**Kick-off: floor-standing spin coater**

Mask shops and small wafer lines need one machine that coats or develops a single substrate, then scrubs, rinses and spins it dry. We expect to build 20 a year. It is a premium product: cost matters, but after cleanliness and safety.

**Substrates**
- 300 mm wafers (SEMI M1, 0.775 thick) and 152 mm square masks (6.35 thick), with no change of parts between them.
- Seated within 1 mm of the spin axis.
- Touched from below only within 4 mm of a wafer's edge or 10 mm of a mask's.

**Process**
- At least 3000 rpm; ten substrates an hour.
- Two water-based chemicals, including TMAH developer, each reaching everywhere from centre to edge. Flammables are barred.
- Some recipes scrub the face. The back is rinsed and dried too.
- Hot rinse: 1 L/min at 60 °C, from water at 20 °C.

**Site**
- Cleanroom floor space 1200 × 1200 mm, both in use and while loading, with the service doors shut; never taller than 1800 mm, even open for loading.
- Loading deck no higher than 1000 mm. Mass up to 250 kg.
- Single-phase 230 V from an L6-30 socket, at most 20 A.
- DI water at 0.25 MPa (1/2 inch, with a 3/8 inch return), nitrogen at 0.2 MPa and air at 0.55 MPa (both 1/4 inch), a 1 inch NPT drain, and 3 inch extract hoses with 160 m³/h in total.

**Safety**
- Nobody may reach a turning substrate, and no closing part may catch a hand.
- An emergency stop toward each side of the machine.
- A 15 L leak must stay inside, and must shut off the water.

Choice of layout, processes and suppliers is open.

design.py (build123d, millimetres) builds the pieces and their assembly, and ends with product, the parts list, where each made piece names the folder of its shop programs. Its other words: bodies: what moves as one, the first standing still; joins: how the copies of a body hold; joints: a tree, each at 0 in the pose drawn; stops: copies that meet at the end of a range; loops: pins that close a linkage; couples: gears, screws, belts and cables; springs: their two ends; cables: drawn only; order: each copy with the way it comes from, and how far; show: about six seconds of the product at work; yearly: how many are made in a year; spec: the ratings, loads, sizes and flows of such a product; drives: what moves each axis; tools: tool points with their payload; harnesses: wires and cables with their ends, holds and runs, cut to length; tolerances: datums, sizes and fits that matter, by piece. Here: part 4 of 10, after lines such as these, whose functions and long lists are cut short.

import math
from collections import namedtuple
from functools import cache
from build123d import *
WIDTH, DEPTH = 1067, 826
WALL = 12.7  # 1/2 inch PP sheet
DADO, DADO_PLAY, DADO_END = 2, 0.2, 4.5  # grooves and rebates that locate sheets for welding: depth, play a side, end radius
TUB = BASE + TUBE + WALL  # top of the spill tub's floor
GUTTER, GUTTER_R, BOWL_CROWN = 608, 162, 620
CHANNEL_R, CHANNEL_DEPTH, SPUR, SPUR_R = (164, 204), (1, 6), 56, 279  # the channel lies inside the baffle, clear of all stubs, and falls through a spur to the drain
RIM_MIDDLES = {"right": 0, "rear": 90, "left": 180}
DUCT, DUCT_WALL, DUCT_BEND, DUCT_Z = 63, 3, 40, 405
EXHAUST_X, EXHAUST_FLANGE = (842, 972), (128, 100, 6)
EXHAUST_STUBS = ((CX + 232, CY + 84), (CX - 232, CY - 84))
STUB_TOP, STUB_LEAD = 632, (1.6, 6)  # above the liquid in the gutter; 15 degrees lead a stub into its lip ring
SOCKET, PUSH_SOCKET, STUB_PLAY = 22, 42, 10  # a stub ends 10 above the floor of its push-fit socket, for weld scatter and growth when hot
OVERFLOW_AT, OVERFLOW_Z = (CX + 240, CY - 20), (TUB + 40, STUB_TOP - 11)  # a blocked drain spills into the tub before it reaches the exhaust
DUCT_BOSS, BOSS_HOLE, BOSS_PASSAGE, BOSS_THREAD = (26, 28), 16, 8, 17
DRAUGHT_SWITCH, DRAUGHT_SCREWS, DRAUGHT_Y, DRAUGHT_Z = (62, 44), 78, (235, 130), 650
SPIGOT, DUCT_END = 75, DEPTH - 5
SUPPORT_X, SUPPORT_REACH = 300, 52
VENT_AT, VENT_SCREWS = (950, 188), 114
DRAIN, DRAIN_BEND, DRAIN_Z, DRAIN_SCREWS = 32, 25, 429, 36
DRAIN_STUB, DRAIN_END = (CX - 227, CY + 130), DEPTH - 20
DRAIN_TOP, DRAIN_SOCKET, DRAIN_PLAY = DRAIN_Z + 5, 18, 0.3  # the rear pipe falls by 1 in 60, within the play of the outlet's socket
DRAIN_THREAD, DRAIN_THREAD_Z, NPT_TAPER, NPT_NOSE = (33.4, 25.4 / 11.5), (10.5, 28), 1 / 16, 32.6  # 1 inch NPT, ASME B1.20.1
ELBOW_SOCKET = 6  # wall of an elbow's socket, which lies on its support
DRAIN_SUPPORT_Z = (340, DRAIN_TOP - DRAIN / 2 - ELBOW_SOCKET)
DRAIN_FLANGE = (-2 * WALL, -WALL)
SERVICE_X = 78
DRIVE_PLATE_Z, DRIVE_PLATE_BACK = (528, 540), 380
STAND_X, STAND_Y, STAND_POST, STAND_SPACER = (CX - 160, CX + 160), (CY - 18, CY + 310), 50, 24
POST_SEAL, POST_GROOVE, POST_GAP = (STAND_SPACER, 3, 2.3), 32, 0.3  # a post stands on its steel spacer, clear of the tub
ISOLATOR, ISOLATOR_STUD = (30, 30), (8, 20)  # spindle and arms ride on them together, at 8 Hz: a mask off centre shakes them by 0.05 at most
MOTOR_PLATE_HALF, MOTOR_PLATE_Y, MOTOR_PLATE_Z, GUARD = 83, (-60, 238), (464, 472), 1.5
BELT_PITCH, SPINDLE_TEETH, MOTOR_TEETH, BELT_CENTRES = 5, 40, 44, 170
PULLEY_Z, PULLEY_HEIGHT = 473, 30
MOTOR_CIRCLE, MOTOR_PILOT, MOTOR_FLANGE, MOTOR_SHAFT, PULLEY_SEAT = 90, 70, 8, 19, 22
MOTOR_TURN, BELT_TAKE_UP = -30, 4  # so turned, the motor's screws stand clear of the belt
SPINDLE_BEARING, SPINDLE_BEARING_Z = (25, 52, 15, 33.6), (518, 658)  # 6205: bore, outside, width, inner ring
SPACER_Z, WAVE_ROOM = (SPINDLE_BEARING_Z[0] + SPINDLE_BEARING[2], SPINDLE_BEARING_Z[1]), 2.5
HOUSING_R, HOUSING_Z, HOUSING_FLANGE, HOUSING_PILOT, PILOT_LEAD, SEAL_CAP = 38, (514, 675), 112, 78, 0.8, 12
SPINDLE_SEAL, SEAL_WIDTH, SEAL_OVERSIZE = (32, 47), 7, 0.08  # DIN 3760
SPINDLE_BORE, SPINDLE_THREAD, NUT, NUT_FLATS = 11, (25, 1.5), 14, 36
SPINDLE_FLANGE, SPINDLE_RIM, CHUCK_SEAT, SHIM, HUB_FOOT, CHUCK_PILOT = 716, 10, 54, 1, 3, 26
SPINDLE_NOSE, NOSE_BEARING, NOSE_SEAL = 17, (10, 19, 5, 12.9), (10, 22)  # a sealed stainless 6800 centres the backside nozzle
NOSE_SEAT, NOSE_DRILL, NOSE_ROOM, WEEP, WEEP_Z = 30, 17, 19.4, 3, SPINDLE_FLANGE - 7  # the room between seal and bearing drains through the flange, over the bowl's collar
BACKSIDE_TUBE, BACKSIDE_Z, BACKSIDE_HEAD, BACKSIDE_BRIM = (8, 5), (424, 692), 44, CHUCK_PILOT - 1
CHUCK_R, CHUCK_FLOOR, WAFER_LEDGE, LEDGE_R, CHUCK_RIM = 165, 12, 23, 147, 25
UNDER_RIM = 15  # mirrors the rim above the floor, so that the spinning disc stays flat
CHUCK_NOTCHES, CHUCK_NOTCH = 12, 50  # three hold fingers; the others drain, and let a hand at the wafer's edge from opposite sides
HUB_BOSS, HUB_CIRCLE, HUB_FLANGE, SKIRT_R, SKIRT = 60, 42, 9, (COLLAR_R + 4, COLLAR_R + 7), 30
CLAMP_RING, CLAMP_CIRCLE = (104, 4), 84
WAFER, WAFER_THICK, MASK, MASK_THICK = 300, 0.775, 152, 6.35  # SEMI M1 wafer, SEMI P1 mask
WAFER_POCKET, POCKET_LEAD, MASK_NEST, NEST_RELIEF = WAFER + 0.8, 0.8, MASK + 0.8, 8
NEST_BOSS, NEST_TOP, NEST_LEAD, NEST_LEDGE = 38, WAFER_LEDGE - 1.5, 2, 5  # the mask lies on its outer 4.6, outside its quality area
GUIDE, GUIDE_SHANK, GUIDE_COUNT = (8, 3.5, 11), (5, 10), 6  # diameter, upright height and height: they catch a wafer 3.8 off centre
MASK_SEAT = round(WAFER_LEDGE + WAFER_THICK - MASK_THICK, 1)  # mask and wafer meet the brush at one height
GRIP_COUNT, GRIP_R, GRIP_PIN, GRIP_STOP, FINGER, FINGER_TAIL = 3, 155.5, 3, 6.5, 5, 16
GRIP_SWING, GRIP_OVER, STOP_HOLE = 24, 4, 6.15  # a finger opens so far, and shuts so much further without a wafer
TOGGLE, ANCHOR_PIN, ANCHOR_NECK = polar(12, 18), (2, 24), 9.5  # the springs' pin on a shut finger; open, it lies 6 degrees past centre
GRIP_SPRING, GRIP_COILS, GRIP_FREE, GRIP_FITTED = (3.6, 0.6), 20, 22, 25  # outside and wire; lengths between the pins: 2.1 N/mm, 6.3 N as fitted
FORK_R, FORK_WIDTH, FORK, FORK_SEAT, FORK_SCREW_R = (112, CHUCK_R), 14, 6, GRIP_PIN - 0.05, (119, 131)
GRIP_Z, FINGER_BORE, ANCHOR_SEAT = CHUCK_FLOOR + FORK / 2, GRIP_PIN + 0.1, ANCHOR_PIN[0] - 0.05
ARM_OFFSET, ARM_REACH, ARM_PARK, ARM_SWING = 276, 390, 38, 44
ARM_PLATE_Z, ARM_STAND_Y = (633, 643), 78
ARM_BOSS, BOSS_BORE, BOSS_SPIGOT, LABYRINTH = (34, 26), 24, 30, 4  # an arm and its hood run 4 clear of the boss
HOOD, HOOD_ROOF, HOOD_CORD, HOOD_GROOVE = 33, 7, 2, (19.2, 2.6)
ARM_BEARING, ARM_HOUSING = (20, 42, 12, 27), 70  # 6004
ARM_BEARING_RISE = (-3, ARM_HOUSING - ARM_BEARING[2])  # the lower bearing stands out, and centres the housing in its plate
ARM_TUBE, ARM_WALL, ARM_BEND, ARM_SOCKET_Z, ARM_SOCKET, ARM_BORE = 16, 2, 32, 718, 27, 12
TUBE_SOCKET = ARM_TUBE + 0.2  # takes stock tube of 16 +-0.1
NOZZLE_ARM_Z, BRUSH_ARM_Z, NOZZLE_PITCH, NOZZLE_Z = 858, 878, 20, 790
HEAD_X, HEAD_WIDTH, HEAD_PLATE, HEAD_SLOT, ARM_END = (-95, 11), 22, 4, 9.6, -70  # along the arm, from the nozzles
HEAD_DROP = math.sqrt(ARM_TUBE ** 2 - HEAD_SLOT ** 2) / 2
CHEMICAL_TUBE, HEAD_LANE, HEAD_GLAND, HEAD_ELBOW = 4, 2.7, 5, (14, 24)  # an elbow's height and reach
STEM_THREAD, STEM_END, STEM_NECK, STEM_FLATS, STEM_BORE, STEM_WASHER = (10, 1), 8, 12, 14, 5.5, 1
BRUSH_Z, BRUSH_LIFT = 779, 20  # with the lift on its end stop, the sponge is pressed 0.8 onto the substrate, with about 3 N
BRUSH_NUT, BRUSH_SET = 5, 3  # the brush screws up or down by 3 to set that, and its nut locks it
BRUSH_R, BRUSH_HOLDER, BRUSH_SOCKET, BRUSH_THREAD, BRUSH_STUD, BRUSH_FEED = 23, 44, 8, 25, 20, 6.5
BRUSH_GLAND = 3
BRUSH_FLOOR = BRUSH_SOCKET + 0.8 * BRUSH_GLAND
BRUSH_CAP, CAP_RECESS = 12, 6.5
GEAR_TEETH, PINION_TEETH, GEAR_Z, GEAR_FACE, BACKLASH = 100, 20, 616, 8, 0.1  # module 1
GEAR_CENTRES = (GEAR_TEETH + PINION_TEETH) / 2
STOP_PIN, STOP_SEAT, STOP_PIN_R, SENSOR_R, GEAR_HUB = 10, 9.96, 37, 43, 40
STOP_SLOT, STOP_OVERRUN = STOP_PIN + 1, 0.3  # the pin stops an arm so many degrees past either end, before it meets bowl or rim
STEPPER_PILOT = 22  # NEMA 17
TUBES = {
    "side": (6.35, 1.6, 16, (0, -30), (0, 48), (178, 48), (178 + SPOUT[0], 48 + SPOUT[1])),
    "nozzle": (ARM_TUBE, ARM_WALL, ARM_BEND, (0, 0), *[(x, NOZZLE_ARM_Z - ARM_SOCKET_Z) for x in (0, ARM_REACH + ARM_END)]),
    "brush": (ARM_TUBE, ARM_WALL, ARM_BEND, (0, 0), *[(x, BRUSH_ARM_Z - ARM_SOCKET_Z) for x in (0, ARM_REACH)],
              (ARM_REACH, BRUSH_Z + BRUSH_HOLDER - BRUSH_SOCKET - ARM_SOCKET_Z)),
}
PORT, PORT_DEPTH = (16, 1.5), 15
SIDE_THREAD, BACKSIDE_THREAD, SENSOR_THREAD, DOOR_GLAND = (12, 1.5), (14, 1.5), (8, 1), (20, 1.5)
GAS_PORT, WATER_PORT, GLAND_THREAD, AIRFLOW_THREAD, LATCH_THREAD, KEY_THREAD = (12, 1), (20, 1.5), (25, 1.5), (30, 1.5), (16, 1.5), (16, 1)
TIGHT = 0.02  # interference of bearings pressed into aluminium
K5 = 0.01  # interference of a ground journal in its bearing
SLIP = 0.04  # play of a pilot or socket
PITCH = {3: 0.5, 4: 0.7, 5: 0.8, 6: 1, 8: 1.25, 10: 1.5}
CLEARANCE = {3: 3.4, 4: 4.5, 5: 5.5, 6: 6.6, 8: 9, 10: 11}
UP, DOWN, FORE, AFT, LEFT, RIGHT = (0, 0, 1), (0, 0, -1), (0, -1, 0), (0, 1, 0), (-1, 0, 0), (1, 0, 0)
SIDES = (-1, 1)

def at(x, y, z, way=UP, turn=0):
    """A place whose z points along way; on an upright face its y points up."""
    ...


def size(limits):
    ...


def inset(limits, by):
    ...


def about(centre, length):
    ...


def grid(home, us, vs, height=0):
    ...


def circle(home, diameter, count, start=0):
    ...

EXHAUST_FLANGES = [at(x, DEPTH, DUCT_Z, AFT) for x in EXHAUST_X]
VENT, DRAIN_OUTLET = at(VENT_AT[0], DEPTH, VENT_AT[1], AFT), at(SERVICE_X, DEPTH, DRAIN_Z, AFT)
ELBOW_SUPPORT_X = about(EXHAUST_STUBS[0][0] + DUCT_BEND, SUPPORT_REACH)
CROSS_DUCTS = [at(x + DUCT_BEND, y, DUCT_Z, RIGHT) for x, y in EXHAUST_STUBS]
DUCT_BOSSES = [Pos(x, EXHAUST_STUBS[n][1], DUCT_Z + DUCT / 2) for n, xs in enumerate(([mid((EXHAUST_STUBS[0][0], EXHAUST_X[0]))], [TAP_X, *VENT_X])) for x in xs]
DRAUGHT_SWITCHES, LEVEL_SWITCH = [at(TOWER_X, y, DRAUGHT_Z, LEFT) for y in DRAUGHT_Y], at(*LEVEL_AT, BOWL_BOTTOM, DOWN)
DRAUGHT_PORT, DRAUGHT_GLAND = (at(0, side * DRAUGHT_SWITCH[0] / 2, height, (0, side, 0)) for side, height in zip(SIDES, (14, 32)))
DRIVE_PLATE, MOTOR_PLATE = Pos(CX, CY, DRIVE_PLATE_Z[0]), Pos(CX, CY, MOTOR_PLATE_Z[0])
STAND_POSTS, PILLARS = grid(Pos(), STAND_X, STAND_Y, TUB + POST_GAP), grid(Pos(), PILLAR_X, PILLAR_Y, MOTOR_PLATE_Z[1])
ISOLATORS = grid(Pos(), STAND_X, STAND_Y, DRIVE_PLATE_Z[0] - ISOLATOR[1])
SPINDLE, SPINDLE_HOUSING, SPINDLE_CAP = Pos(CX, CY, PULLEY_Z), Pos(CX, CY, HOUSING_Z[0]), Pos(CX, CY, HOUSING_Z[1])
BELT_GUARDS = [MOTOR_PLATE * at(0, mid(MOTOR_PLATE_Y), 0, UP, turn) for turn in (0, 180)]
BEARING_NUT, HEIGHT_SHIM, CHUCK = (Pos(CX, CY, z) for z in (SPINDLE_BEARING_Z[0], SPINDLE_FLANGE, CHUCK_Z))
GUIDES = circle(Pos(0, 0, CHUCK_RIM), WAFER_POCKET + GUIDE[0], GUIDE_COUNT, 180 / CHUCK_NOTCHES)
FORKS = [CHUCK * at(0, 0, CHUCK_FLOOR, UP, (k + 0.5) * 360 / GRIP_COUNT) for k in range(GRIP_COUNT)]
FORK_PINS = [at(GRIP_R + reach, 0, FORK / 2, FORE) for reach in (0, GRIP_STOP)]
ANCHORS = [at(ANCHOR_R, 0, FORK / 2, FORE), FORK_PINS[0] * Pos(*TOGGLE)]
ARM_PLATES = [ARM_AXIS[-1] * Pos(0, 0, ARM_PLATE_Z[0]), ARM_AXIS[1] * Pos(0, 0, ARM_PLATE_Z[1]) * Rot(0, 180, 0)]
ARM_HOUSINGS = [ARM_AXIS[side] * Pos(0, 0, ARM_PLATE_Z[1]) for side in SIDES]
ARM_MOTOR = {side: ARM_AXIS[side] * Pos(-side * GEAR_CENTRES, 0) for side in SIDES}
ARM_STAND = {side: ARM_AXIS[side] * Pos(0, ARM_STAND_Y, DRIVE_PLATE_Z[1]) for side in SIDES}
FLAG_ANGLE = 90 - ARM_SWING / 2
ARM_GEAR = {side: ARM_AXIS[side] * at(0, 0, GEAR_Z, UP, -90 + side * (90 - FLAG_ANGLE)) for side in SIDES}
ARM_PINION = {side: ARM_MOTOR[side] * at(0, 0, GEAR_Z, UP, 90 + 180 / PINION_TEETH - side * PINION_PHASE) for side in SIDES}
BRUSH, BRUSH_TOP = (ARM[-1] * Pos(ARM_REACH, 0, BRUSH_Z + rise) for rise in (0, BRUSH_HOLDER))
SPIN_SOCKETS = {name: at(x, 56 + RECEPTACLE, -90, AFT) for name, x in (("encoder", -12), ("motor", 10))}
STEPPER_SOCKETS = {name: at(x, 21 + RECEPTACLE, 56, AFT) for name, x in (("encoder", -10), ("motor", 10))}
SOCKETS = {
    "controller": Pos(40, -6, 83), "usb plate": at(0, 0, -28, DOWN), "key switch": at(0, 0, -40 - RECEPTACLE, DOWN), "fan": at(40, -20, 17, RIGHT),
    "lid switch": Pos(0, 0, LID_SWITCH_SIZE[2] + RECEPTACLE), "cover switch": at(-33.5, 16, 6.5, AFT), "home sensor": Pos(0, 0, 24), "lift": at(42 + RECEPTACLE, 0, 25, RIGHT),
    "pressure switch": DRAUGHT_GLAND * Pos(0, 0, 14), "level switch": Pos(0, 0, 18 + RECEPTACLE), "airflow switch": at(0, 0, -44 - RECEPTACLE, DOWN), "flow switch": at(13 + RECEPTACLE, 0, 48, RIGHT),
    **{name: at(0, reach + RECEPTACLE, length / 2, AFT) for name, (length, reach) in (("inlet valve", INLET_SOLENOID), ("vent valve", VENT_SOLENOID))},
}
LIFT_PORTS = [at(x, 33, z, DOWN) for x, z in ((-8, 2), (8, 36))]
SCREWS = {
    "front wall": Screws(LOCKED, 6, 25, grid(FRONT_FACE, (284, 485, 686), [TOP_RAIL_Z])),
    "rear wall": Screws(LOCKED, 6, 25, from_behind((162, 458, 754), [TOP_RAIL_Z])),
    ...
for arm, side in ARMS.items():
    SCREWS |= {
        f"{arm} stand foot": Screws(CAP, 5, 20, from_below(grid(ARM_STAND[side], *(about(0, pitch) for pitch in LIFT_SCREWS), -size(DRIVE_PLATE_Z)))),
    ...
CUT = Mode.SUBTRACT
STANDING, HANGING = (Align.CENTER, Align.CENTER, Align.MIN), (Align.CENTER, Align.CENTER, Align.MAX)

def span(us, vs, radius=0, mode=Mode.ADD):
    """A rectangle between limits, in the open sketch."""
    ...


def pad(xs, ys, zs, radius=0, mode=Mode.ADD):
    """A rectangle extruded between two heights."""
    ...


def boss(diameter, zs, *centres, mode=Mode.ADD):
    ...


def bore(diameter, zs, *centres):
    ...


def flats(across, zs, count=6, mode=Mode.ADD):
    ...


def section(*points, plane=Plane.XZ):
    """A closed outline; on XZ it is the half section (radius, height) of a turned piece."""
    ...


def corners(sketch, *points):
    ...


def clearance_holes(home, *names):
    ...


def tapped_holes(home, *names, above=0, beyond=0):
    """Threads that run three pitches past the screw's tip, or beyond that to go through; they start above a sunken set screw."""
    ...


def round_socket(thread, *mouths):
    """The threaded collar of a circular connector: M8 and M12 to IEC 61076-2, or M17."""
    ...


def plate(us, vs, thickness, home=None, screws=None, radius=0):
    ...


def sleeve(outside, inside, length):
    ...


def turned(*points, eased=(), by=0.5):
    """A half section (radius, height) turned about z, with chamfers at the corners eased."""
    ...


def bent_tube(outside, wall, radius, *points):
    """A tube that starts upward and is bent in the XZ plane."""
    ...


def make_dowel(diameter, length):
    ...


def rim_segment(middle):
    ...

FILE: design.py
def make_right_splash_rim():
    return rim_segment(RIM_MIDDLES["right"])


def make_arm_boss():
    """A standpipe, which the arm passes without touching it."""
    inside, spigot, outside, top = BOSS_BORE / 2, BOSS_SPIGOT / 2, ARM_BOSS[0] / 2, ARM_BOSS[1]
    return turned((inside, -WALL), (spigot, -WALL), (spigot, 0), (outside, 0), (outside, top), (inside, top), eased=[(spigot, -WALL), (outside, top)], by=0.8)


def make_arm_hood():
    """Rides on the arm, gripped and sealed by its O-ring, and overlaps the boss even when the brush is raised."""
    hole, groove, inside = TUBE_SOCKET / 2, HOOD_GROOVE[0] / 2, ARM_BOSS[0] / 2 + LABYRINTH
    low, high = about(-HOOD_ROOF / 2, HOOD_GROOVE[1])
    return turned((hole, 0), (hole, high), (groove, high), (groove, low), (hole, low), (hole, -HOOD_ROOF), (inside, -HOOD_ROOF), (inside, -HOOD),
                  (inside + 3, -HOOD), (inside + 3, -5), (12, 0))


def make_lip_seal(shaft, seat):
    """Stands on its back; its lip and open side face up, toward the liquid."""
    lip, case, top = shaft / 2, (seat + SEAL_OVERSIZE) / 2, SEAL_WIDTH
    return turned((lip + 0.5, 0), (case, 0), (case, top), (case - 1.5, top), (case - 1.5, 2), (lip + 2, 2), (lip + 1.5, top), (lip, top), (lip, top - 2))


def make_side_tube():
    return bent_tube(*TUBES["side"])


def make_tube_union():
    with BuildPart() as union:
        boss(11, (-18, 18))
        for zs in ((-18, -7), (-3, 3), (7, 18)):
            flats(14, zs)
        bore(4, (-5, 5))
        for zs in ((-18, -5), (5, 18)):
            bore(TUBES["side"][0], zs)
    return union.part


def make_fitting(thread, across, length, passage, grip=WALL, flange=0):
    """A tube fitting that screws into a wall: thread, hexagon, nipple and nut."""
    with BuildPart() as fitting:
        boss(thread, (-grip, length * 0.6))
        flats(across, (0, length * 0.4))
        boss(across - 3, (length * 0.55, length))
        if flange:
            boss(flange, (0, 3))
        bore(passage, (-grip, length))
    return fitting.part


# ---------------------------------------------------------------- exhaust and drain


def pipe(outside, length):
    return sleeve(outside, outside - 2 * DUCT_WALL, length)


def make_elbow(outside, bend, push_fit=False):
    """A socket elbow whose legs point along +x and +z from the origin. The bowl's stubs push into theirs, so that the deck lifts off."""
    with BuildPart() as elbow:
        with BuildSketch(Plane.XY.offset(bend)):
            Circle(outside / 2 + 3)
            Circle(outside / 2 - DUCT_WALL, mode=CUT)
        revolve(axis=Axis((bend, 0, bend), FORE), revolution_arc=90)
        if push_fit:
            boss(outside + 16, (bend + PUSH_SOCKET - 10, bend + PUSH_SOCKET - 2))  # holds the lip ring
        for mouth, depth in ((Pos(), PUSH_SOCKET if push_fit else SOCKET), (at(0, 0, 0, RIGHT), SOCKET)):
            boss(outside + 2 * ELBOW_SOCKET, (bend, bend + depth), mouth)
            bore(outside, (bend, bend + depth), mouth)
    return elbow.part


def make_duct_support():
    """Keeps the long duct from sagging off its stub, and braces the plumbing panel."""
    return plate((0, SUPPORT_REACH), (0, DUCT_Z - DUCT / 2 - TUB), WALL)


def make_elbow_support():
    """Backs the short duct's elbow while its stub is pushed in."""
    return plate(ELBOW_SUPPORT_X, (TUB - DADO, DUCT_Z - DUCT / 2 - ELBOW_SOCKET), WALL)


def make_drain_support():
    """Stands out from the left wall, under both elbows of the drain."""
    root, tip, (low, top) = WALL - DADO, DRAIN_STUB[0] - DRAIN_BEND, DRAIN_SUPPORT_Z
    with BuildPart() as support:
        extrude(section((root, low), (WALL, low), (tip, top - 20), (tip, top), (root, top), plane=Plane.XY), WALL, dir=UP)
    return support.part


def push_in_pipe(outside, length):
    radius = outside / 2
    return turned((radius - DUCT_WALL, 0), (radius - STUB_LEAD[0], 0), (radius, STUB_LEAD[1]), (radius, length), (radius - DUCT_WALL, length))


def make_exhaust_stub():
    return push_in_pipe(DUCT, STUB_TOP - DUCT_Z - DUCT_BEND - STUB_PLAY)


def cross_duct(n, bosses):
    with BuildPart() as duct:
        add(pipe(DUCT, EXHAUST_X[n] - EXHAUST_STUBS[n][0] - 2 * DUCT_BEND))
        bore(BOSS_HOLE, (-DUCT / 4, 1), *[CROSS_DUCTS[n].inverse() * place for place in bosses])
    return duct.part


def make_short_cross_duct():
    return cross_duct(0, DUCT_BOSSES[:1])


def make_long_cross_duct():
    return cross_duct(1, DUCT_BOSSES[1:])


def make_duct_boss():
    """Its spigot stands in the crown of a duct, and the weld fills the groove under its cone."""
    spigot, passage, outside, top, port = BOSS_HOLE / 2, BOSS_PASSAGE / 2, DUCT_BOSS[0] / 2, DUCT_BOSS[1], PORT[0] / 2
    return turned((passage, -DUCT_WALL), (spigot - 0.1, -DUCT_WALL), (spigot - 0.1, -0.1), (outside, outside - spigot), (outside, top), (port, top),
                  (port, top - BOSS_THREAD), (passage, top - BOSS_THREAD), eased=[(outside, top)])


def make_exhaust_pressure_switch():
    """A duct that draws 50 m3/h stands about 75 Pa under the room; with its hose off, shut or flooded, under 15."""
    across, height = DRAUGHT_SWITCH
    with BuildPart() as switch:
        pad(about(0, DRAUGHT_SCREWS + 14), (-8, 8), (0, 4), 3)
        boss(across, (0, height))
        fillet(switch.edges().sort_by(Axis.Z)[-1], 4)
        boss(13, (-3, 14), DRAUGHT_PORT)
        boss(14, (-3, 6), DRAUGHT_GLAND)
        round_socket(12, SOCKETS["pressure switch"])
        bore(6.35, (0, 14), DRAUGHT_PORT)
        clearance_holes(DRAUGHT_SWITCHES[0], "pressure switches")
    return switch.part


def make_short_rear_duct():
    return pipe(DUCT, DUCT_END - EXHAUST_STUBS[0][1] - DUCT_BEND)


def make_long_rear_duct():
    return pipe(DUCT, DUCT_END - EXHAUST_STUBS[1][1] - DUCT_BEND)


def make_drain_stub():
    return push_in_pipe(DRAIN, GUTTER - CHANNEL_DEPTH[1] - DRAIN_TOP - DRAIN_BEND - STUB_PLAY)


def make_overflow_pipe():
    return pipe(DRAIN, size(OVERFLOW_Z))


def make_drain_cross_pipe():
    return pipe(DRAIN, DRAIN_STUB[0] - SERVICE_X - 2 * DRAIN_BEND)


def make_drain_rear_pipe():
    return pipe(DRAIN, DRAIN_END - DRAIN_STUB[1] - DRAIN_BEND - DRAIN_PLAY)


def make_exhaust_flange():
    with BuildPart() as flange:
        with BuildSketch():
            RectangleRounded(*EXHAUST_FLANGE[:2], 3)
            Circle(SPIGOT / 2, mode=CUT)
        extrude(amount=EXHAUST_FLANGE[2])
        clearance_holes(EXHAUST_FLANGES[0], "exhaust flanges")
    return flange.part


def make_exhaust_collar():
    seat, spigot = DUCT_END - DEPTH - EXHAUST_FLANGE[2], SPIGOT / 2 - 0.1
    with BuildPart() as collar:  # its nose takes a 3 inch duct
        with BuildSketch(Plane.XZ) as outline:
            Polygon((DUCT / 2, -26), (spigot, -26), (spigot, 0), (45, 0), (45, 36), (38, 42), (38, 60), (34, 60), (34, 10),
                    (DUCT / 2 - DUCT_WALL, 0), (DUCT / 2 - DUCT_WALL, seat), (DUCT / 2, seat), align=None)
            fillet(corners(outline, (45, 36)), 6)
            chamfer(corners(outline, (DUCT / 2, -26), (spigot, -26), (38, 60)), 1)
        revolve(axis=Axis.Z)
    return collar.part


def make_vent_flange():
    zs = (-3 * WALL, -WALL)  # 1 inch sheet
    with BuildPart() as flange:
        pad(about(0, VENT_SCREWS + 16), (-44, 44), zs, 6)
        bore(SPIGOT, (-26, -WALL))
        bore(15, zs, *circle(Pos(), 54, 8))
        bore(AIRFLOW_THREAD[0], zs)
        tapped_holes(VENT, "vent flange")
    return flange.part


def make_airflow_switch():
    with BuildPart() as switch:
        add(turned((0, -44), (15, -44), (15, -26), (17, -26), (17, 56), (13, 56), (13, 52), (4, 52), (4, 55), (0, 55)))
        with Locations((0, 0, 52)), PolarLocations(8.5, 4, 45):  # spokes across its mouth
            Box(11, 2.5, 3, align=STANDING)
        round_socket(12, SOCKETS["airflow switch"])
    return switch.part


def make_drain_outlet():
    seat, crest, tip = DRAIN_END - DEPTH, DRAIN_THREAD[0] / 2, DRAIN_THREAD_Z[1]
    mouth, socket, passage = seat - DRAIN_SOCKET, (DRAIN + DRAIN_PLAY) / 2, DRAIN / 2 - DUCT_WALL
    nose, full = (NPT_NOSE + NPT_TAPER) / 2, tip - (DRAIN_THREAD[0] - NPT_NOSE) / NPT_TAPER
    with BuildPart() as outlet:
        pad((-26, 26), (-26, 26), DRAIN_FLANGE, 4)
        revolve(section((0, mouth), (20, mouth), (20, -WALL), (18.8, -WALL), (18.8, 7), (crest, 9), (crest, full), (nose, tip - 1), (nose - 1, tip), (0, tip)), Axis.Z)
        revolve(section((0, mouth), (socket + 1, mouth), (socket, mouth + 1), (socket, seat), (passage, seat), (passage, tip), (0, tip)), Axis.Z, mode=CUT)
        tapped_holes(DRAIN_OUTLET, "drain outlet", beyond=WALL)
    return outlet.part


# ---------------------------------------------------------------- drive stand and spindle


def spacer(diameter, length, home, *screws):
    with BuildPart() as post:
        boss(diameter, (0, length))
        chamfer(post.edges().filter_by(GeomType.CIRCLE), 0.5)
        tapped_holes(home, *screws)
    return post.part


def make_stand_spacer():
    """Passes through the tub, so that the post's screw clamps only metal."""
    return sleeve(STAND_SPACER, CLEARANCE[10], WALL + POST_SEAL[2])


def make_stand_post():
    length, (stud, reach) = DRIVE_PLATE_Z[0] - ISOLATOR[1] - TUB - POST_GAP, ISOLATOR_STUD
    with BuildPart() as post:
        add(spacer(STAND_POST, length, STAND_POSTS[0], "stand feet"))
        bore(POST_GROOVE, (0, POST_SEAL[2] - POST_GAP))  # an O-ring keeps the tub tight round the spacer
        bore(stud, (length - reach - 3 * PITCH[stud], length))
    return post.part


def make_isolator():
    with BuildPart() as mount:
        boss(ISOLATOR[0], (0, ISOLATOR[1]))
        boss(ISOLATOR_STUD[0], (-ISOLATOR_STUD[1], 0))
        tapped_holes(ISOLATORS[0], "stand heads")
    return mount.part


def make_o_ring(inside, cord):
    with BuildPart() as ring:
        Torus((inside + cord) / 2, cord / 2)
    return ring.part


def make_motor_pillar():
    return spacer(20, DRIVE_PLATE_Z[0] - MOTOR_PLATE_Z[1], PILLARS[0], "pillar feet", "pillar heads")

def make_drive_plate():
    through = (0, size(DRIVE_PLATE_Z))
    with BuildPart() as bed:
        with BuildSketch() as outline:
            half = [(188, -70), (188, 215), (325, 215), (325, DRIVE_PLATE_BACK)]
            Polygon(*half, *[(-x, y) for x, y in reversed(half)], align=None)
            fillet(outline.vertices(), 15)
        extrude(amount=through[1])
        bore(HOUSING_PILOT, through)
        chamfer(bed.faces().sort_by(Axis.Z)[0].inner_wires()[0].edges(), PILOT_LEAD)  # leads the cartridge in
        bore(40, through, *[(side * ARM_OFFSET, ARM_OFFSET) for side in SIDES])  # the arms' hoses
        clearance_holes(DRIVE_PLATE, "stand heads", "pillar heads", "brush stand foot", "nozzle stand foot")
        tapped_holes(DRIVE_PLATE, "spindle housing", "stand earth", beyond=through[1])
        tapped_holes(DRIVE_PLATE, "cable clips")
    return bed.part


def make_motor_plate():
    with BuildPart() as mount:
        with BuildSketch():
            span(about(0, 2 * MOTOR_PLATE_HALF), MOTOR_PLATE_Y, 4)
            Circle(BACKSIDE_THREAD[0] / 2, mode=CUT)
            with Locations((0, BELT_CENTRES)):  # slots to tension the belt
                SlotCenterToCenter(BELT_TAKE_UP, MOTOR_PILOT + 0.2, 90, mode=CUT)
                with PolarLocations(MOTOR_CIRCLE / 2, 4, 45 + MOTOR_TURN, rotate=False):
                    SlotCenterToCenter(BELT_TAKE_UP, CLEARANCE[6], 90, mode=CUT)
        extrude(amount=size(MOTOR_PLATE_Z))
        clearance_holes(MOTOR_PLATE, "pillar feet")
        tapped_holes(MOTOR_PLATE, "belt guards")
    return mount.part


def make_belt_guard():
    """One of two channels that close the room between motor plate and drive plate."""
    with BuildPart() as guard:
        with BuildSketch():
            for wall, mode in ((GUARD, Mode.ADD), (0, CUT)):
                RectangleRounded(2 * (MOTOR_PLATE_HALF + wall), size(MOTOR_PLATE_Y) + 2 * wall, GUARD + wall, mode=mode)
            split(bisect_by=Plane.ZX.offset(0.5))
        extrude(amount=DRIVE_PLATE_Z[0] - MOTOR_PLATE_Z[0] - 1)
        clearance_holes(BELT_GUARDS[0], "belt guards")
    return guard.part


def make_spindle_housing():
    """Bolted under the drive plate, so that the cartridge drops out with the bowl in place.

    The upper bearing is pressed in and locates the spindle; the lower one slides, under its wave washer.
    """
    fixed, floating, waist = (SPINDLE_BEARING[1] - TIGHT) / 2, (SPINDLE_BEARING[1] + SLIP / 2) / 2, 22
    length, rim, pilot = size(HOUSING_Z), HOUSING_FLANGE / 2, (HOUSING_PILOT - SLIP) / 2
    lower, upper = SPACER_Z[0] + WAVE_ROOM - HOUSING_Z[0], SPACER_Z[1] - HOUSING_Z[0]
    flange, neck = (z - HOUSING_Z[0] for z in DRIVE_PLATE_Z)
    with BuildPart() as housing:
        with BuildSketch(Plane.XZ) as outline:
            Polygon((floating, 0), (rim, 0), (rim, flange), (pilot, flange), (pilot, neck), (HOUSING_R, neck + 3), (HOUSING_R, length),
                    (fixed, length), (fixed, upper), (waist, upper), (waist, lower), (floating, lower), align=None)
            chamfer(corners(outline, (floating, 0), (fixed, length), (rim, 0), (rim, flange)), 0.8)
        revolve(axis=Axis.Z)
        clearance_holes(SPINDLE_HOUSING, "spindle housing")
        tapped_holes(SPINDLE_HOUSING, "seal cap")
    return housing.part


def make_seal_cap():
    """Its spigot centres it in the housing, and clamps the upper bearing's outer ring."""
    spigot, reach = (SPINDLE_BEARING[1] - TIGHT - SLIP) / 2, SPINDLE_BEARING_Z[1] + SPINDLE_BEARING[2] - HOUSING_Z[1]
    seat, floor = SPINDLE_SEAL[1] / 2, SEAL_CAP - SEAL_WIDTH
    with BuildPart() as cap:
        add(turned((21.5, reach), (spigot, reach), (spigot, 0.5), (HOUSING_R, 0.5), (HOUSING_R, SEAL_CAP), (seat, SEAL_CAP), (seat, floor), (21.5, floor),
                   eased=[(spigot, reach), (HOUSING_R, SEAL_CAP), (seat, SEAL_CAP)]))
        clearance_holes(SPINDLE_CAP, "seal cap")
    return cap.part


def keyseat(diameter, z):
    """DIN 6885 seat for a key of 6 x 6 x 20."""
    with BuildSketch(Plane(at(diameter / 2 - 3.5, 0, z, RIGHT))) as seat:
        SlotOverall(20, 6, 90)
    extrude(seat.sketch, 6, dir=RIGHT, mode=CUT)


JOURNALS = [(z - PULLEY_Z, z - PULLEY_Z + SPINDLE_BEARING[2]) for z in SPINDLE_BEARING_Z]
SPINDLE_RELIEF, SPINDLE_RELIEF_Z = 22.7, (JOURNALS[0][0] - 3, JOURNALS[0][0] + 1)  # DIN 76
SPINDLE_WAIST = inset((JOURNALS[0][1], JOURNALS[1][0]), 4)


def waist(radius, zs):
    """Corners of a shallow relief between two seats of a shaft."""
    return (radius, zs[0]), (radius - 0.3, zs[0] + 1), (radius - 0.3, zs[1] - 1), (radius, zs[1])


def undercut(radius, shoulder):
    """Corners of a DIN 509 undercut, in which the grinding wheel runs out."""
    return (radius, shoulder - 2.5), (radius - 0.3, shoulder - 1.5), (radius - 0.3, shoulder)


def make_spindle():
    journal, crest, core, collar = (SPINDLE_BEARING[0] + K5) / 2, SPINDLE_THREAD[0] / 2, SPINDLE_RELIEF / 2, SPINDLE_SEAL[0] / 2
    inside, seat, pilot, rim = SPINDLE_BORE / 2, (PULLEY_SEAT - SLIP / 2) / 2, (CHUCK_PILOT - SLIP) / 2, CHUCK_SEAT / 2
    upper, top = JOURNALS[1], SPINDLE_FLANGE - PULLEY_Z
    nose, end = (NOSE_BEARING[1] - K5) / 2, top + SPINDLE_NOSE
    seal, room, floor = NOSE_SEAL[1] / 2, NOSE_ROOM / 2, end - NOSE_SEAT
    with BuildPart() as shaft:
        with BuildSketch(Plane.XZ) as outline:
            Polygon((inside, 0), (seat, 0), (seat, PULLEY_HEIGHT), (crest, PULLEY_HEIGHT),
                    (crest, SPINDLE_RELIEF_Z[0]), *[(core, z) for z in SPINDLE_RELIEF_Z], (journal - 0.3, SPINDLE_RELIEF_Z[1]), (journal, SPINDLE_RELIEF_Z[1] + 1),
                    *waist(journal, SPINDLE_WAIST), *undercut(journal, upper[1]), (collar, upper[1]),
                    *undercut(collar, top - SPINDLE_RIM), (rim, top - SPINDLE_RIM), (rim, top), (pilot, top), (pilot, end),
                    (seal, end), (seal, end - SEAL_WIDTH), (room, end - SEAL_WIDTH), (room, floor + 10), (nose, floor + 9),
                    (nose, floor), (NOSE_DRILL / 2, floor), (NOSE_DRILL / 2, floor - 1), (inside, floor - 2.1), align=None)
            chamfer(corners(outline, (seat, 0), (crest, PULLEY_HEIGHT), (collar, upper[1]), (rim, top - SPINDLE_RIM), (pilot, end)), 0.8)
            chamfer(corners(outline, (rim, top), (seal, end)), 0.3)
        revolve(axis=Axis.Z)
        keyseat(PULLEY_SEAT, PULLEY_HEIGHT / 2)
        bore(WEEP, about(0, CHUCK_SEAT + 2), at(0, 0, WEEP_Z - PULLEY_Z, AFT))
        tapped_holes(SPINDLE, "chuck")
    return shaft.part


def make_bearing_spacer():
    return sleeve(31, SPINDLE_BEARING[0] + 0.1, size(SPACER_Z))


def make_wave_washer():
    """Three waves, drawn 0.3 higher than their room."""
    strip = 0.5
    swing = (WAVE_ROOM + 0.3 - strip) / 2
    with BuildPart() as washer:
        rims = [Edge.make_spline([Vector(*polar(radius, angle), swing * math.cos(math.radians(3 * angle)) - strip / 2) for angle in range(0, 360, 15)], periodic=True)
                for radius in (21.5, 25.8)]
        add(Solid.extrude(Face.make_surface_from_curves(*rims), (0, 0, strip)))
    return washer.part


def make_bearing_nut():
    inside, across = SPINDLE_THREAD[0] / 2, NUT_FLATS / 2
    with BuildPart() as nut:
        revolve(section((inside, -NUT), (across, -NUT), (across + 3.5, 2 - NUT), (across + 3.5, -4), (across, -2), (16, -2), (16, 0), (inside, 0)), Axis.Z)
        flats(NUT_FLATS, (-NUT, 0), mode=Mode.INTERSECT)
        tapped_holes(BEARING_NUT, "bearing nut", above=1)
    return nut.part


def bearing_ring(bearing, diameters, play, mode):
    """A ring with the row of balls, or with their groove."""
    inside, outside, width, _ = bearing
    with BuildPart() as ring:
        add(sleeve(*diameters, width))
        with Locations((0, 0, width / 2)):
            Torus((inside + outside) / 4, 0.14 * (outside - inside) + play, mode=mode)
    return ring.part


def make_inner_ring(bearing):
    return bearing_ring(bearing, (bearing[3], bearing[0]), 0.04, CUT)


def make_outer_ring(bearing):
    return bearing_ring(bearing, (bearing[1], bearing[3] + 0.1), 0, Mode.ADD)


def make_key_6x6():
    with BuildPart() as key:
        with BuildSketch():
            SlotOverall(20, 6, 90)
        extrude(amount=6)
    return key.part


def pulley_radius(teeth):
    """Over the teeth of a 5M pulley."""
    return teeth * BELT_PITCH / math.tau - 0.57


def make_pulley(teeth, shaft):
    radius = pulley_radius(teeth)
    with BuildPart() as pulley:
        with BuildSketch(Plane.XY.offset(1.5)):
            Circle(radius)
            with PolarLocations(radius - 0.6, teeth):
                Circle(1.55, mode=CUT)
        extrude(amount=17)
        for zs in ((0, 1.5), (18.5, 20)):
            boss(2 * radius + 6, zs)
        boss(38, (20, PULLEY_HEIGHT))
        bore(shaft, (0, PULLEY_HEIGHT))
        pad((0, shaft / 2 + 2.8), (-3, 3), (0, PULLEY_HEIGHT), mode=CUT)
        bore(5, (0, 20), at(0, 0, PULLEY_HEIGHT - 5, AFT))
    return pulley.part


def make_spin_belt():
    small, large = pulley_radius(SPINDLE_TEETH), pulley_radius(MOTOR_TEETH)
    lean = -math.degrees(math.asin((large - small) / BELT_CENTRES))
    with BuildPart() as belt:
        with BuildSketch():
            for back, mode in ((1.7, Mode.ADD), (0, CUT)):
                (x0, y0), (x1, y1) = polar(small + back, lean), polar(large + back, lean)
                with BuildLine():
                    Line((x0, y0), (x1, BELT_CENTRES + y1))
                    ThreePointArc((x1, BELT_CENTRES + y1), (0, BELT_CENTRES + large + back), (-x1, BELT_CENTRES + y1))
                    Line((-x1, BELT_CENTRES + y1), (-x0, y0))
                    ThreePointArc((-x0, y0), (0, -small - back), (x0, y0))
                make_face(mode=mode)
        extrude(amount=15)
    return belt.part


def make_spin_motor_case():
    with BuildPart() as case:
        pad((-40, 40), (-40, 40), (-108, 0), 6)
        boss(72, (-138, -108))  # encoder
        boss(MOTOR_PILOT, (0, 3))
        pad((-22, 22), (40, 56), (-104, -76), 2)
        round_socket(17, SPIN_SOCKETS["motor"])
        round_socket(12, SPIN_SOCKETS["encoder"])
        revolve(section((0, -40.1), (14.05, -40.1), (14.05, -9.9), (MOTOR_SHAFT / 2 + 0.05, -9.9), (MOTOR_SHAFT / 2 + 0.05, 3), (0, 3)), Axis.Z, mode=CUT)
        with BuildSketch(Plane.XY.offset(-MOTOR_FLANGE)), GridLocations(80, 80, 2, 2):
            RectangleRounded(28, 28, 5.5)
        extrude(amount=-100, mode=CUT)
        bore(6, (-MOTOR_FLANGE, 0), *circle(Pos(), MOTOR_CIRCLE, 4, 45))
    return case.part


def make_spin_motor_shaft():
    with BuildPart() as shaft:
        revolve(section((0, -40), (14, -40), (14, -10), (MOTOR_SHAFT / 2, -10), (MOTOR_SHAFT / 2, 40), (0, 40)), Axis.Z)
        keyseat(MOTOR_SHAFT, PULLEY_Z + PULLEY_HEIGHT / 2 - MOTOR_PLATE_Z[0])
    return shaft.part


def make_height_shim():
    with BuildPart() as shim:
        add(sleeve(CHUCK_SEAT, CHUCK_PILOT + 1, SHIM))
        clearance_holes(HEIGHT_SHIM, "chuck")
    return shim.part


def make_chuck_hub():
    """Sits on the spindle's pilot and flange, metal on metal. Its skirt hangs over the bowl's collar."""
    hole, neck, seat, (inside, outside) = CHUCK_PILOT / 2, (HUB_BOSS - SLIP) / 2, CHUCK_SEAT / 2 + 1, SKIRT_R
    with BuildPart() as hub:
        add(turned((hole, -HUB_FOOT), (seat, -HUB_FOOT), (seat, -HUB_FLANGE), (inside, -HUB_FLANGE), (inside, -SKIRT), (outside, -SKIRT), (outside, 0),
                   (neck, 0), (neck, CHUCK_FLOOR), (hole, CHUCK_FLOOR), eased=[(hole, -HUB_FOOT), (inside, -SKIRT), (outside, -SKIRT), (outside, 0), (neck, CHUCK_FLOOR)]))
        clearance_holes(CHUCK, "chuck")
        tapped_holes(CHUCK, "clamp ring")
    return hub.part


def make_clamp_ring():
    """Clamps the chuck flat on its hub at 2 MPa, under which PP doesn't creep."""
    with BuildPart() as ring:
        add(sleeve(CLAMP_RING[0], HUB_BOSS + 0.4, CLAMP_RING[1]))
        clearance_holes(CHUCK * Pos(0, 0, CHUCK_FLOOR - CLAMP_RING[1]), "clamp ring")
    return ring.part


def make_chuck():
    hole, pocket, nest = HUB_BOSS / 2, WAFER_POCKET / 2, about(0, MASK_NEST)
    with BuildPart() as chuck:
        add(turned((hole, 0), (LEDGE_R, 0), (LEDGE_R, -UNDER_RIM), (CHUCK_R, -UNDER_RIM), (CHUCK_R, CHUCK_RIM - 3), (CHUCK_R - 6, CHUCK_RIM), (pocket, CHUCK_RIM),
                   (pocket, WAFER_LEDGE), (LEDGE_R, WAFER_LEDGE), (LEDGE_R, CHUCK_FLOOR), (hole, CHUCK_FLOOR), eased=[(pocket, CHUCK_RIM), (hole, 0)], by=POCKET_LEAD))
        bore(CLAMP_RING[0] + 0.6, (CHUCK_FLOOR - CLAMP_RING[1], CHUCK_FLOOR))
        bore(CHUCK_NOTCH, (-UNDER_RIM, CHUCK_RIM), *circle(Pos(), 2 * CHUCK_R + 4, CHUCK_NOTCHES))
        seats = grid(Pos(), nest, nest)
        boss(NEST_BOSS, (CHUCK_FLOOR, NEST_TOP), *seats, *circle(Pos(), MASK_NEST, 4))  # the mask lies on its corners and mid-sides
        pad(nest, nest, (MASK_SEAT, NEST_TOP), mode=CUT)
        pad(inset(nest, NEST_LEDGE), inset(nest, NEST_LEDGE), (CHUCK_FLOOR, MASK_SEAT), 6.5, CUT)
        with BuildSketch(Plane.XY.offset(NEST_TOP)):
            span(inset(nest, -NEST_LEAD), inset(nest, -NEST_LEAD))
        extrude(amount=-NEST_LEAD, taper=45, mode=CUT)
        bore(NEST_RELIEF, (MASK_SEAT, NEST_TOP), *seats)
        bore(GUIDE_SHANK[0], (-GUIDE_SHANK[1] - 1, 0), *GUIDES)
        clearance_holes(CHUCK, "clamp ring")
        tapped_holes(CHUCK, "forks", beyond=CHUCK_FLOOR)
    return chuck.part


def make_wafer_guide():
    """Its cone has centred the wafer before that comes down to the open fingers."""
    (diameter, upright, top), shank, foot = GUIDE, GUIDE_SHANK[0] / 2 + 0.04, -GUIDE_SHANK[1]
    return turned((0, foot), (shank, foot), (shank, 0), (diameter / 2, 0), (diameter / 2, upright), (0.6, top), (0, top), eased=[(shank, foot)])


def make_finger_fork():
    """Lies on the chuck's floor and reaches into a notch, where it carries a finger's pivot, its stop pin and the anchor of its springs."""
    with BuildPart() as fork:
        with BuildSketch():
            span(FORK_R, about(0, FORK_WIDTH), 2)
            with Locations((CHUCK_R, 0)):
                SlotCenterToCenter(2 * (CHUCK_R - GRIP_R + 5), FINGER + 0.3, mode=CUT)
        extrude(amount=FORK)
        bore(FORK_SEAT, about(0, FORK_WIDTH), *FORK_PINS)
        bore(ANCHOR_SEAT, about(0, FORK_WIDTH), ANCHORS[0])
        clearance_holes(FORKS[0], "forks")
    return fork.part


def make_grip_finger():
    """A toggle, flicked open and shut by its lever. Shut, two springs press its nose onto the wafer's edge with 2.6 N, and its tail adds 7 N at top speed."""
    nose = math.degrees(math.atan2(WAFER_LEDGE + WAFER_THICK - GRIP_Z, WAFER / 2 - GRIP_R))
    tip, throat, nape = polar(13, nose), polar(5, nose), (2, 7)
    crown, rounded = (-2, tip[1]), ((-3.5, 2), (-3.5, -FINGER_TAIL), (7, -FINGER_TAIL), (15, 0), (15, 7))
    with BuildPart() as finger:
        with BuildSketch() as outline:
            Polygon(tip, throat, *rounded, nape, crown, align=None)
            fillet(corners(outline, throat, nape, *rounded), 2.5)
            fillet(corners(outline, tip, crown), 0.4)
        extrude(amount=FINGER / 2, both=True)
        ends = [Vector(polar(GRIP_STOP, angle)) for angle in (GRIP_SWING, -GRIP_OVER)]
        bore(STOP_HOLE, about(0, FINGER), (ends[0] + ends[1]) / 2)  # the stop pin limits the swing both ways
        bore(FINGER_BORE, about(0, FINGER))
        bore(ANCHOR_SEAT, about(0, FINGER), TOGGLE)
    return finger.part


def make_anchor_pin():
    diameter, length = ANCHOR_PIN
    with BuildPart() as pin:
        boss(diameter, about(0, length))
        with BuildSketch(Plane.XZ):
            for side in SIDES:  # a spring's hook lies in each neck
                span((0.7, diameter), about(side * ANCHOR_NECK, 1))
        revolve(axis=Axis.Z, mode=CUT)
    return pin.part


def make_grip_spring():
    outside, wire = GRIP_SPRING
    return sleeve(outside, outside - 2 * wire, GRIP_FITTED)


def make_finger_pin():
    with BuildPart() as pin:
        add(make_dowel(GRIP_PIN, FORK_WIDTH))
        with PolarLocations(GRIP_PIN / 2, 12):  # the knurl, which bites in one cheek of the fork
            Box(0.25, 0.25, 4, rotation=(0, 0, 45), align=STANDING, mode=CUT)
    return pin.part


def make_wafer():
    with BuildPart() as wafer:
        with BuildSketch():
            Circle(WAFER / 2)
            with Locations((WAFER / 2, 0)):
                RegularPolygon(1, 4, mode=CUT)
        extrude(amount=WAFER_THICK)
    return wafer.part


def make_backside_tube():
    return sleeve(*BACKSIDE_TUBE, size(BACKSIDE_Z))


def make_backside_nozzle():
    """Butt-welded to its tube. Its journal is wider than the weld's bead, its brim sheds the rinse outside the seal, and the chuck lifts off over it."""
    outside, inside, brim, top = BACKSIDE_TUBE[0] / 2, BACKSIDE_TUBE[1] / 2, BACKSIDE_BRIM / 2, BACKSIDE_HEAD
    journal = (NOSE_BEARING[0] - SLIP / 2) / 2
    return turned((inside, 0), (outside, 0), (outside, 5), (journal, 8), (journal, top - 2), (brim, top - 2), (brim, top - 1), (3, top), (1, top), (1, top - 3.45), (inside, top - 4))


# ---------------------------------------------------------------- arms


def make_arm_plate():
    through = (0, size(ARM_PLATE_Z))
    with BuildPart() as mount:
        pad((-54, 86), (-48, ARM_STAND_Y + 18), through, 8)
        bore(ARM_BEARING[1] + SLIP, through)
        bore(STEPPER_PILOT + SLIP, through, (GEAR_CENTRES, 0))
        bore(SENSOR_THREAD[0], through, (-SENSOR_R, 0))
        bore(STOP_SEAT, through, (0, -STOP_PIN_R))
        clearance_holes(ARM_PLATES[0], "brush stand head", "brush housing", "brush motor")
        tapped_holes(ARM_PLATES[0], "brush clip")
    return mount.part


def make_arm_riser():
    with BuildPart() as riser:
        pad((-42, 42), (-16, 16), (0, ARM_PLATE_Z[0] - DRIVE_PLATE_Z[1]))
        tapped_holes(ARM_STAND[1], "nozzle stand foot", "nozzle stand head")
    return riser.part


LIFT_BODY = ARM_PLATE_Z[0] - DRIVE_PLATE_Z[1] - BRUSH_LIFT - 16


def make_lift_cylinder_body():
    with BuildPart() as body:
        pad((-42, 42), (-18, 18), (0, LIFT_BODY), 3)
        bore(10.06, (0, LIFT_BODY), (-24, 0), (24, 0))
        bore(20, (10, 20 + BRUSH_LIFT))
        bore(10.06, (10, LIFT_BODY))
        tapped_holes(ARM_STAND[-1], "brush stand foot")
        round_socket(8, SOCKETS["lift"])  # for both reed switches
        for port in LIFT_PORTS:  # push-in elbows
            boss(9, (-16, 0), port)
            boss(8, (0, 16), port * at(0, 0, -11, AFT))
            bore(4, (-10, 0), port)
    return body.part


def make_lift_cylinder_slide():
    top = ARM_PLATE_Z[0] - DRIVE_PLATE_Z[1]
    with BuildPart() as slide:
        pad((-41, 41), (-15, 15), (top - 10, top), 3)
        boss(10, (BRUSH_LIFT + 2, top - 10), (-24, 0), (24, 0))
        boss(10, (BRUSH_LIFT + 20, top - 10))
        boss(19.94, (BRUSH_LIFT + 10, BRUSH_LIFT + 20))
        tapped_holes(ARM_STAND[-1], "brush stand head")
    return slide.part


def make_arm_housing():
    """The lower bearing is pressed in by its outer ring; the upper one comes on the shaft, and slides in."""
    tight, sliding = (ARM_BEARING[1] - TIGHT) / 2, (ARM_BEARING[1] + SLIP / 2) / 2
    lower, upper = ARM_BEARING_RISE[0] + ARM_BEARING[2], ARM_BEARING_RISE[1]
    with BuildPart() as housing:
        ends = (tight, 0), (31, 0), (31, ARM_HOUSING), (sliding, ARM_HOUSING)
        add(turned(*ends, (sliding, upper), (18.5, upper), (18.5, lower), (tight, lower), eased=ends))
        tapped_holes(ARM_HOUSINGS[0], "brush housing")
    return housing.part


def make_arm_spacer():
    return sleeve(25, ARM_BEARING[0] + 0.2, size(ARM_BEARING_RISE) - ARM_BEARING[2])  # between the inner rings


ARM_JOURNALS = [(ARM_PLATE_Z[1] + rise - GEAR_Z, ARM_PLATE_Z[1] + rise - GEAR_Z + ARM_BEARING[2]) for rise in ARM_BEARING_RISE]
ARM_WAIST = inset((ARM_JOURNALS[0][1], ARM_JOURNALS[1][0]), 1)


def make_arm_shaft():
    """The upper bearing is pressed on by its inner ring; spacer, lower bearing and gear slide on."""
    journal, seat, socket = (ARM_BEARING[0] + K5) / 2, (ARM_BEARING[0] - SLIP / 2) / 2, TUBE_SOCKET / 2
    upper, floor = ARM_JOURNALS[1], ARM_SOCKET_Z - GEAR_Z
    top = floor + ARM_SOCKET
    with BuildPart() as shaft:
        add(turned((ARM_BORE / 2, -18), (seat, -18), *waist(seat, ARM_WAIST)[:-1], (journal, ARM_WAIST[1]), *undercut(journal, upper[1]),
                   (13, upper[1]), (13, upper[1] + 2), (15, upper[1] + 2), (15, top), (socket, top), (socket, floor), (ARM_BORE / 2, floor),
                   eased=[(seat, -18), (15, upper[1] + 2), (15, top), (socket, top)]))
        pad((-journal, 1 - ARM_BEARING[0] / 2), (-6, 6), (-12, -2), mode=CUT)  # flat for the gear's set screw
        tapped_holes(ARM_GEAR[1], "nozzle tube")
    return shaft.part


def gear_outline(teeth):
    """Involute teeth of module 1 and 20 degrees, one of them on +x."""
    base, root, tip = teeth / 2 * math.cos(math.radians(20)), teeth / 2 - 1.25, teeth / 2 + 1
    involute = lambda radius: math.tan(math.acos(base / radius)) - math.acos(base / radius)
    half = lambda radius: math.degrees((math.pi / 2 - BACKLASH) / teeth + involute(teeth / 2) - involute(max(radius, base)))
    flank = (max(base, root), teeth / 2, tip)
    edges = []
    for angle in (k * 360 / teeth for k in range(teeth)):
        for side in SIDES:
            edges.append(Edge.make_three_point_arc(*[polar(radius, angle + side * half(radius)) for radius in flank]))
            if base > root:
                edges.append(Edge.make_line(*[polar(radius, angle + side * half(root)) for radius in (root, base)]))
        edges.append(Edge.make_three_point_arc(*[polar(tip, angle + k * half(tip)) for k in (-1, 0, 1)]))
        edges.append(Edge.make_line(polar(root, angle + half(root)), polar(root, angle + 360 / teeth - half(root))))
    return Face(Wire(edges))


def make_arm_gear():
    with BuildPart() as gear:
        extrude(gear_outline(GEAR_TEETH), GEAR_FACE, dir=UP)
        boss(26, (GEAR_FACE, ARM_JOURNALS[0][0]))
        boss(GEAR_HUB, (-14, 0))
        bore(ARM_BEARING[0], (-14, ARM_JOURNALS[0][0]))
        with BuildSketch():  # the stop pin runs in this slot
            with BuildLine(mode=Mode.PRIVATE):
                half = ARM_SWING / 2 + STOP_OVERRUN - math.degrees((STOP_SLOT - STOP_PIN) / 2 / STOP_PIN_R)
                way = CenterArc((0, 0), STOP_PIN_R, -half, 2 * half)
            SlotArc(way, STOP_SLOT)
        extrude(amount=GEAR_FACE, mode=CUT)
        bore(4, (0, GEAR_FACE), *[polar(SENSOR_R, side * FLAG_ANGLE) for side in SIDES])
        tapped_holes(ARM_GEAR[1], "nozzle gear", above=2)
    return gear.part


def make_arm_pinion():
    with BuildPart() as pinion:
        extrude(gear_outline(PINION_TEETH), GEAR_FACE, dir=UP)
        boss(15, (GEAR_FACE, GEAR_FACE + 7))
        bore(5, (0, GEAR_FACE + 7))
        tapped_holes(ARM_PINION[1], "nozzle pinion", above=1)
    return pinion.part


def make_arm_motor_case():
    with BuildPart() as case:  # NEMA 17, shaft down
        pad((-21, 21), (-21, 21), (0, 68))
        chamfer(case.edges().filter_by(Axis.Z), 3)
        boss(STEPPER_PILOT, (-2, 0))
        revolve(section((0, -2), (2.55, -2), (2.55, 7.9), (8.05, 7.9), (8.05, 30.1), (0, 30.1)), Axis.Z, mode=CUT)
        tapped_holes(ARM_MOTOR[1] * Pos(0, 0, ARM_PLATE_Z[1]), "nozzle motor")
        round_socket(12, *STEPPER_SOCKETS.values())
    return case.part


def make_arm_motor_shaft():
    with BuildPart() as shaft:
        revolve(section((0, -24), (2.5, -24), (2.5, 8), (8, 8), (8, 30), (0, 30)), Axis.Z)
        pad((2, 3), (-3, 3), (-24, -6), mode=CUT)
    return shaft.part


def make_home_sensor():
    with BuildPart() as sensor:
        boss(8, (-16, 24))  # set 0.8 over the flag screw
        flats(13, (0, 4))
        round_socket(8, SOCKETS["home sensor"])
    return sensor.part


def make_nozzle_arm():
    return bent_tube(*TUBES["nozzle"])


def make_nozzle_head():
    """The arm's end lies in its slot, and is welded there. Each stem passes through it into an elbow, which takes one chemical's tube."""
    shank, bar = about(0, HEAD_WIDTH), about(0, NOZZLE_PITCH + HEAD_WIDTH)
    with BuildPart() as head:
        with BuildSketch() as outline:
            span(HEAD_X, shank, 3)
            span(shank, bar, 5)
            fillet(corners(outline, *[(shank[0], y) for y in shank]), 4)
            span((HEAD_X[0], ARM_END), about(0, HEAD_SLOT), mode=CUT)
        extrude(amount=HEAD_PLATE)
        bore(STEM_THREAD[0] + 0.3, (0, HEAD_PLATE), *grid(Pos(), [0], about(0, NOZZLE_PITCH)))
    return head.part


def make_head_gland():
    """Plugs the arm's end against spray; both chemical tubes pass through it unbroken."""
    with BuildPart() as gland:
        boss(ARM_TUBE - 2 * ARM_WALL + 0.4, (0, HEAD_GLAND))
        bore(CHEMICAL_TUBE, (0, HEAD_GLAND), *[(side * HEAD_LANE, 0) for side in SIDES])
    return gland.part


def make_nozzle_elbow():
    height, reach = HEAD_ELBOW
    leg = at(0, 0, height, LEFT)
    with BuildPart() as elbow:
        flats(STEM_FLATS, (0, height + 6))
        boss(8, (0, reach), leg)
        boss(11, (reach - 10, reach), leg)
        bore(STEM_THREAD[0], (0, STEM_END))
        bore(2.5, (0, height + 1.5))
        bore(2.4, (0, reach), leg)
        bore(CHEMICAL_TUBE, (reach - 12, reach), leg)
    return elbow.part


STEM = NOZZLE_ARM_Z - HEAD_DROP - HEAD_PLATE - STEM_WASHER - NOZZLE_Z
STEM_RELIEF, STEM_RELIEFS = 8.4, ((0, 2), (STEM, STEM + 2))  # DIN 76


def make_nozzle_stem():
    with BuildPart() as stem:
        boss(STEM_THREAD[0], (-STEM_END, STEM + STEM_NECK))
        chamfer(stem.edges().filter_by(GeomType.CIRCLE), 0.8)
        with BuildSketch(Plane.XZ):
            for zs in STEM_RELIEFS:
                span((STEM_RELIEF / 2, STEM_FLATS), zs)
        revolve(axis=Axis.Z, mode=CUT)
        flats(STEM_FLATS, (STEM - 8, STEM))
        bore(STEM_BORE, (-STEM_END, STEM + STEM_NECK))
    return stem.part


def make_stem_washer():
    return sleeve(13.5, STEM_THREAD[0] + 0.2, STEM_WASHER + 0.2)  # the stem squeezes it by a sixth


def make_spray_nozzle():
    with BuildPart() as nozzle:
        flats(14, (-12, 0))
        revolve(section((0, -20), (3, -20), (5.5, -12), (0, -12)), Axis.Z)
        bore(10, (-8, 0))
        bore(1.5, (-20, -8))
    return nozzle.part


def make_brush_arm():
    return bent_tube(*TUBES["brush"])

def make_brush_cap():
    """Welded round the arm, whose end passes through it and centres the holder."""
    socket = TUBE_SOCKET / 2
    with BuildPart() as cap:
        add(turned((socket, 0), (BRUSH_R, 0), (BRUSH_R, 5), (11, BRUSH_CAP), (socket, BRUSH_CAP), eased=[(socket, BRUSH_CAP)]))
        bore(CAP_RECESS, (0, BRUSH_CAP), *[BRUSH_TOP.inverse() * place for place in SCREWS["brush holder"].places])
        clearance_holes(BRUSH_TOP, "brush holder")
    return cap.part


def make_brush_holder():
    """The water tube ends in the bore between the arm's socket and the brush's thread."""
    socket, feed, top, floor = TUBE_SOCKET / 2, BRUSH_FEED / 2, BRUSH_HOLDER, BRUSH_HOLDER - BRUSH_FLOOR
    foot = BRUSH_NUT + BRUSH_SET
    with BuildPart() as holder:
        add(turned((5, foot), (BRUSH_R, foot), (BRUSH_R, top), (socket, top), (socket, floor), (feed, floor), (feed, BRUSH_THREAD), (5, BRUSH_THREAD),
                   eased=[(BRUSH_R, foot), (BRUSH_R, top), (socket, top)]))
        tapped_holes(BRUSH, "brush holder")
    return holder.part


def make_brush_gland():
    """The holder's screws draw it against the arm's end, which squeezes it round the water tube."""
    return sleeve(ARM_TUBE, 6, BRUSH_GLAND)
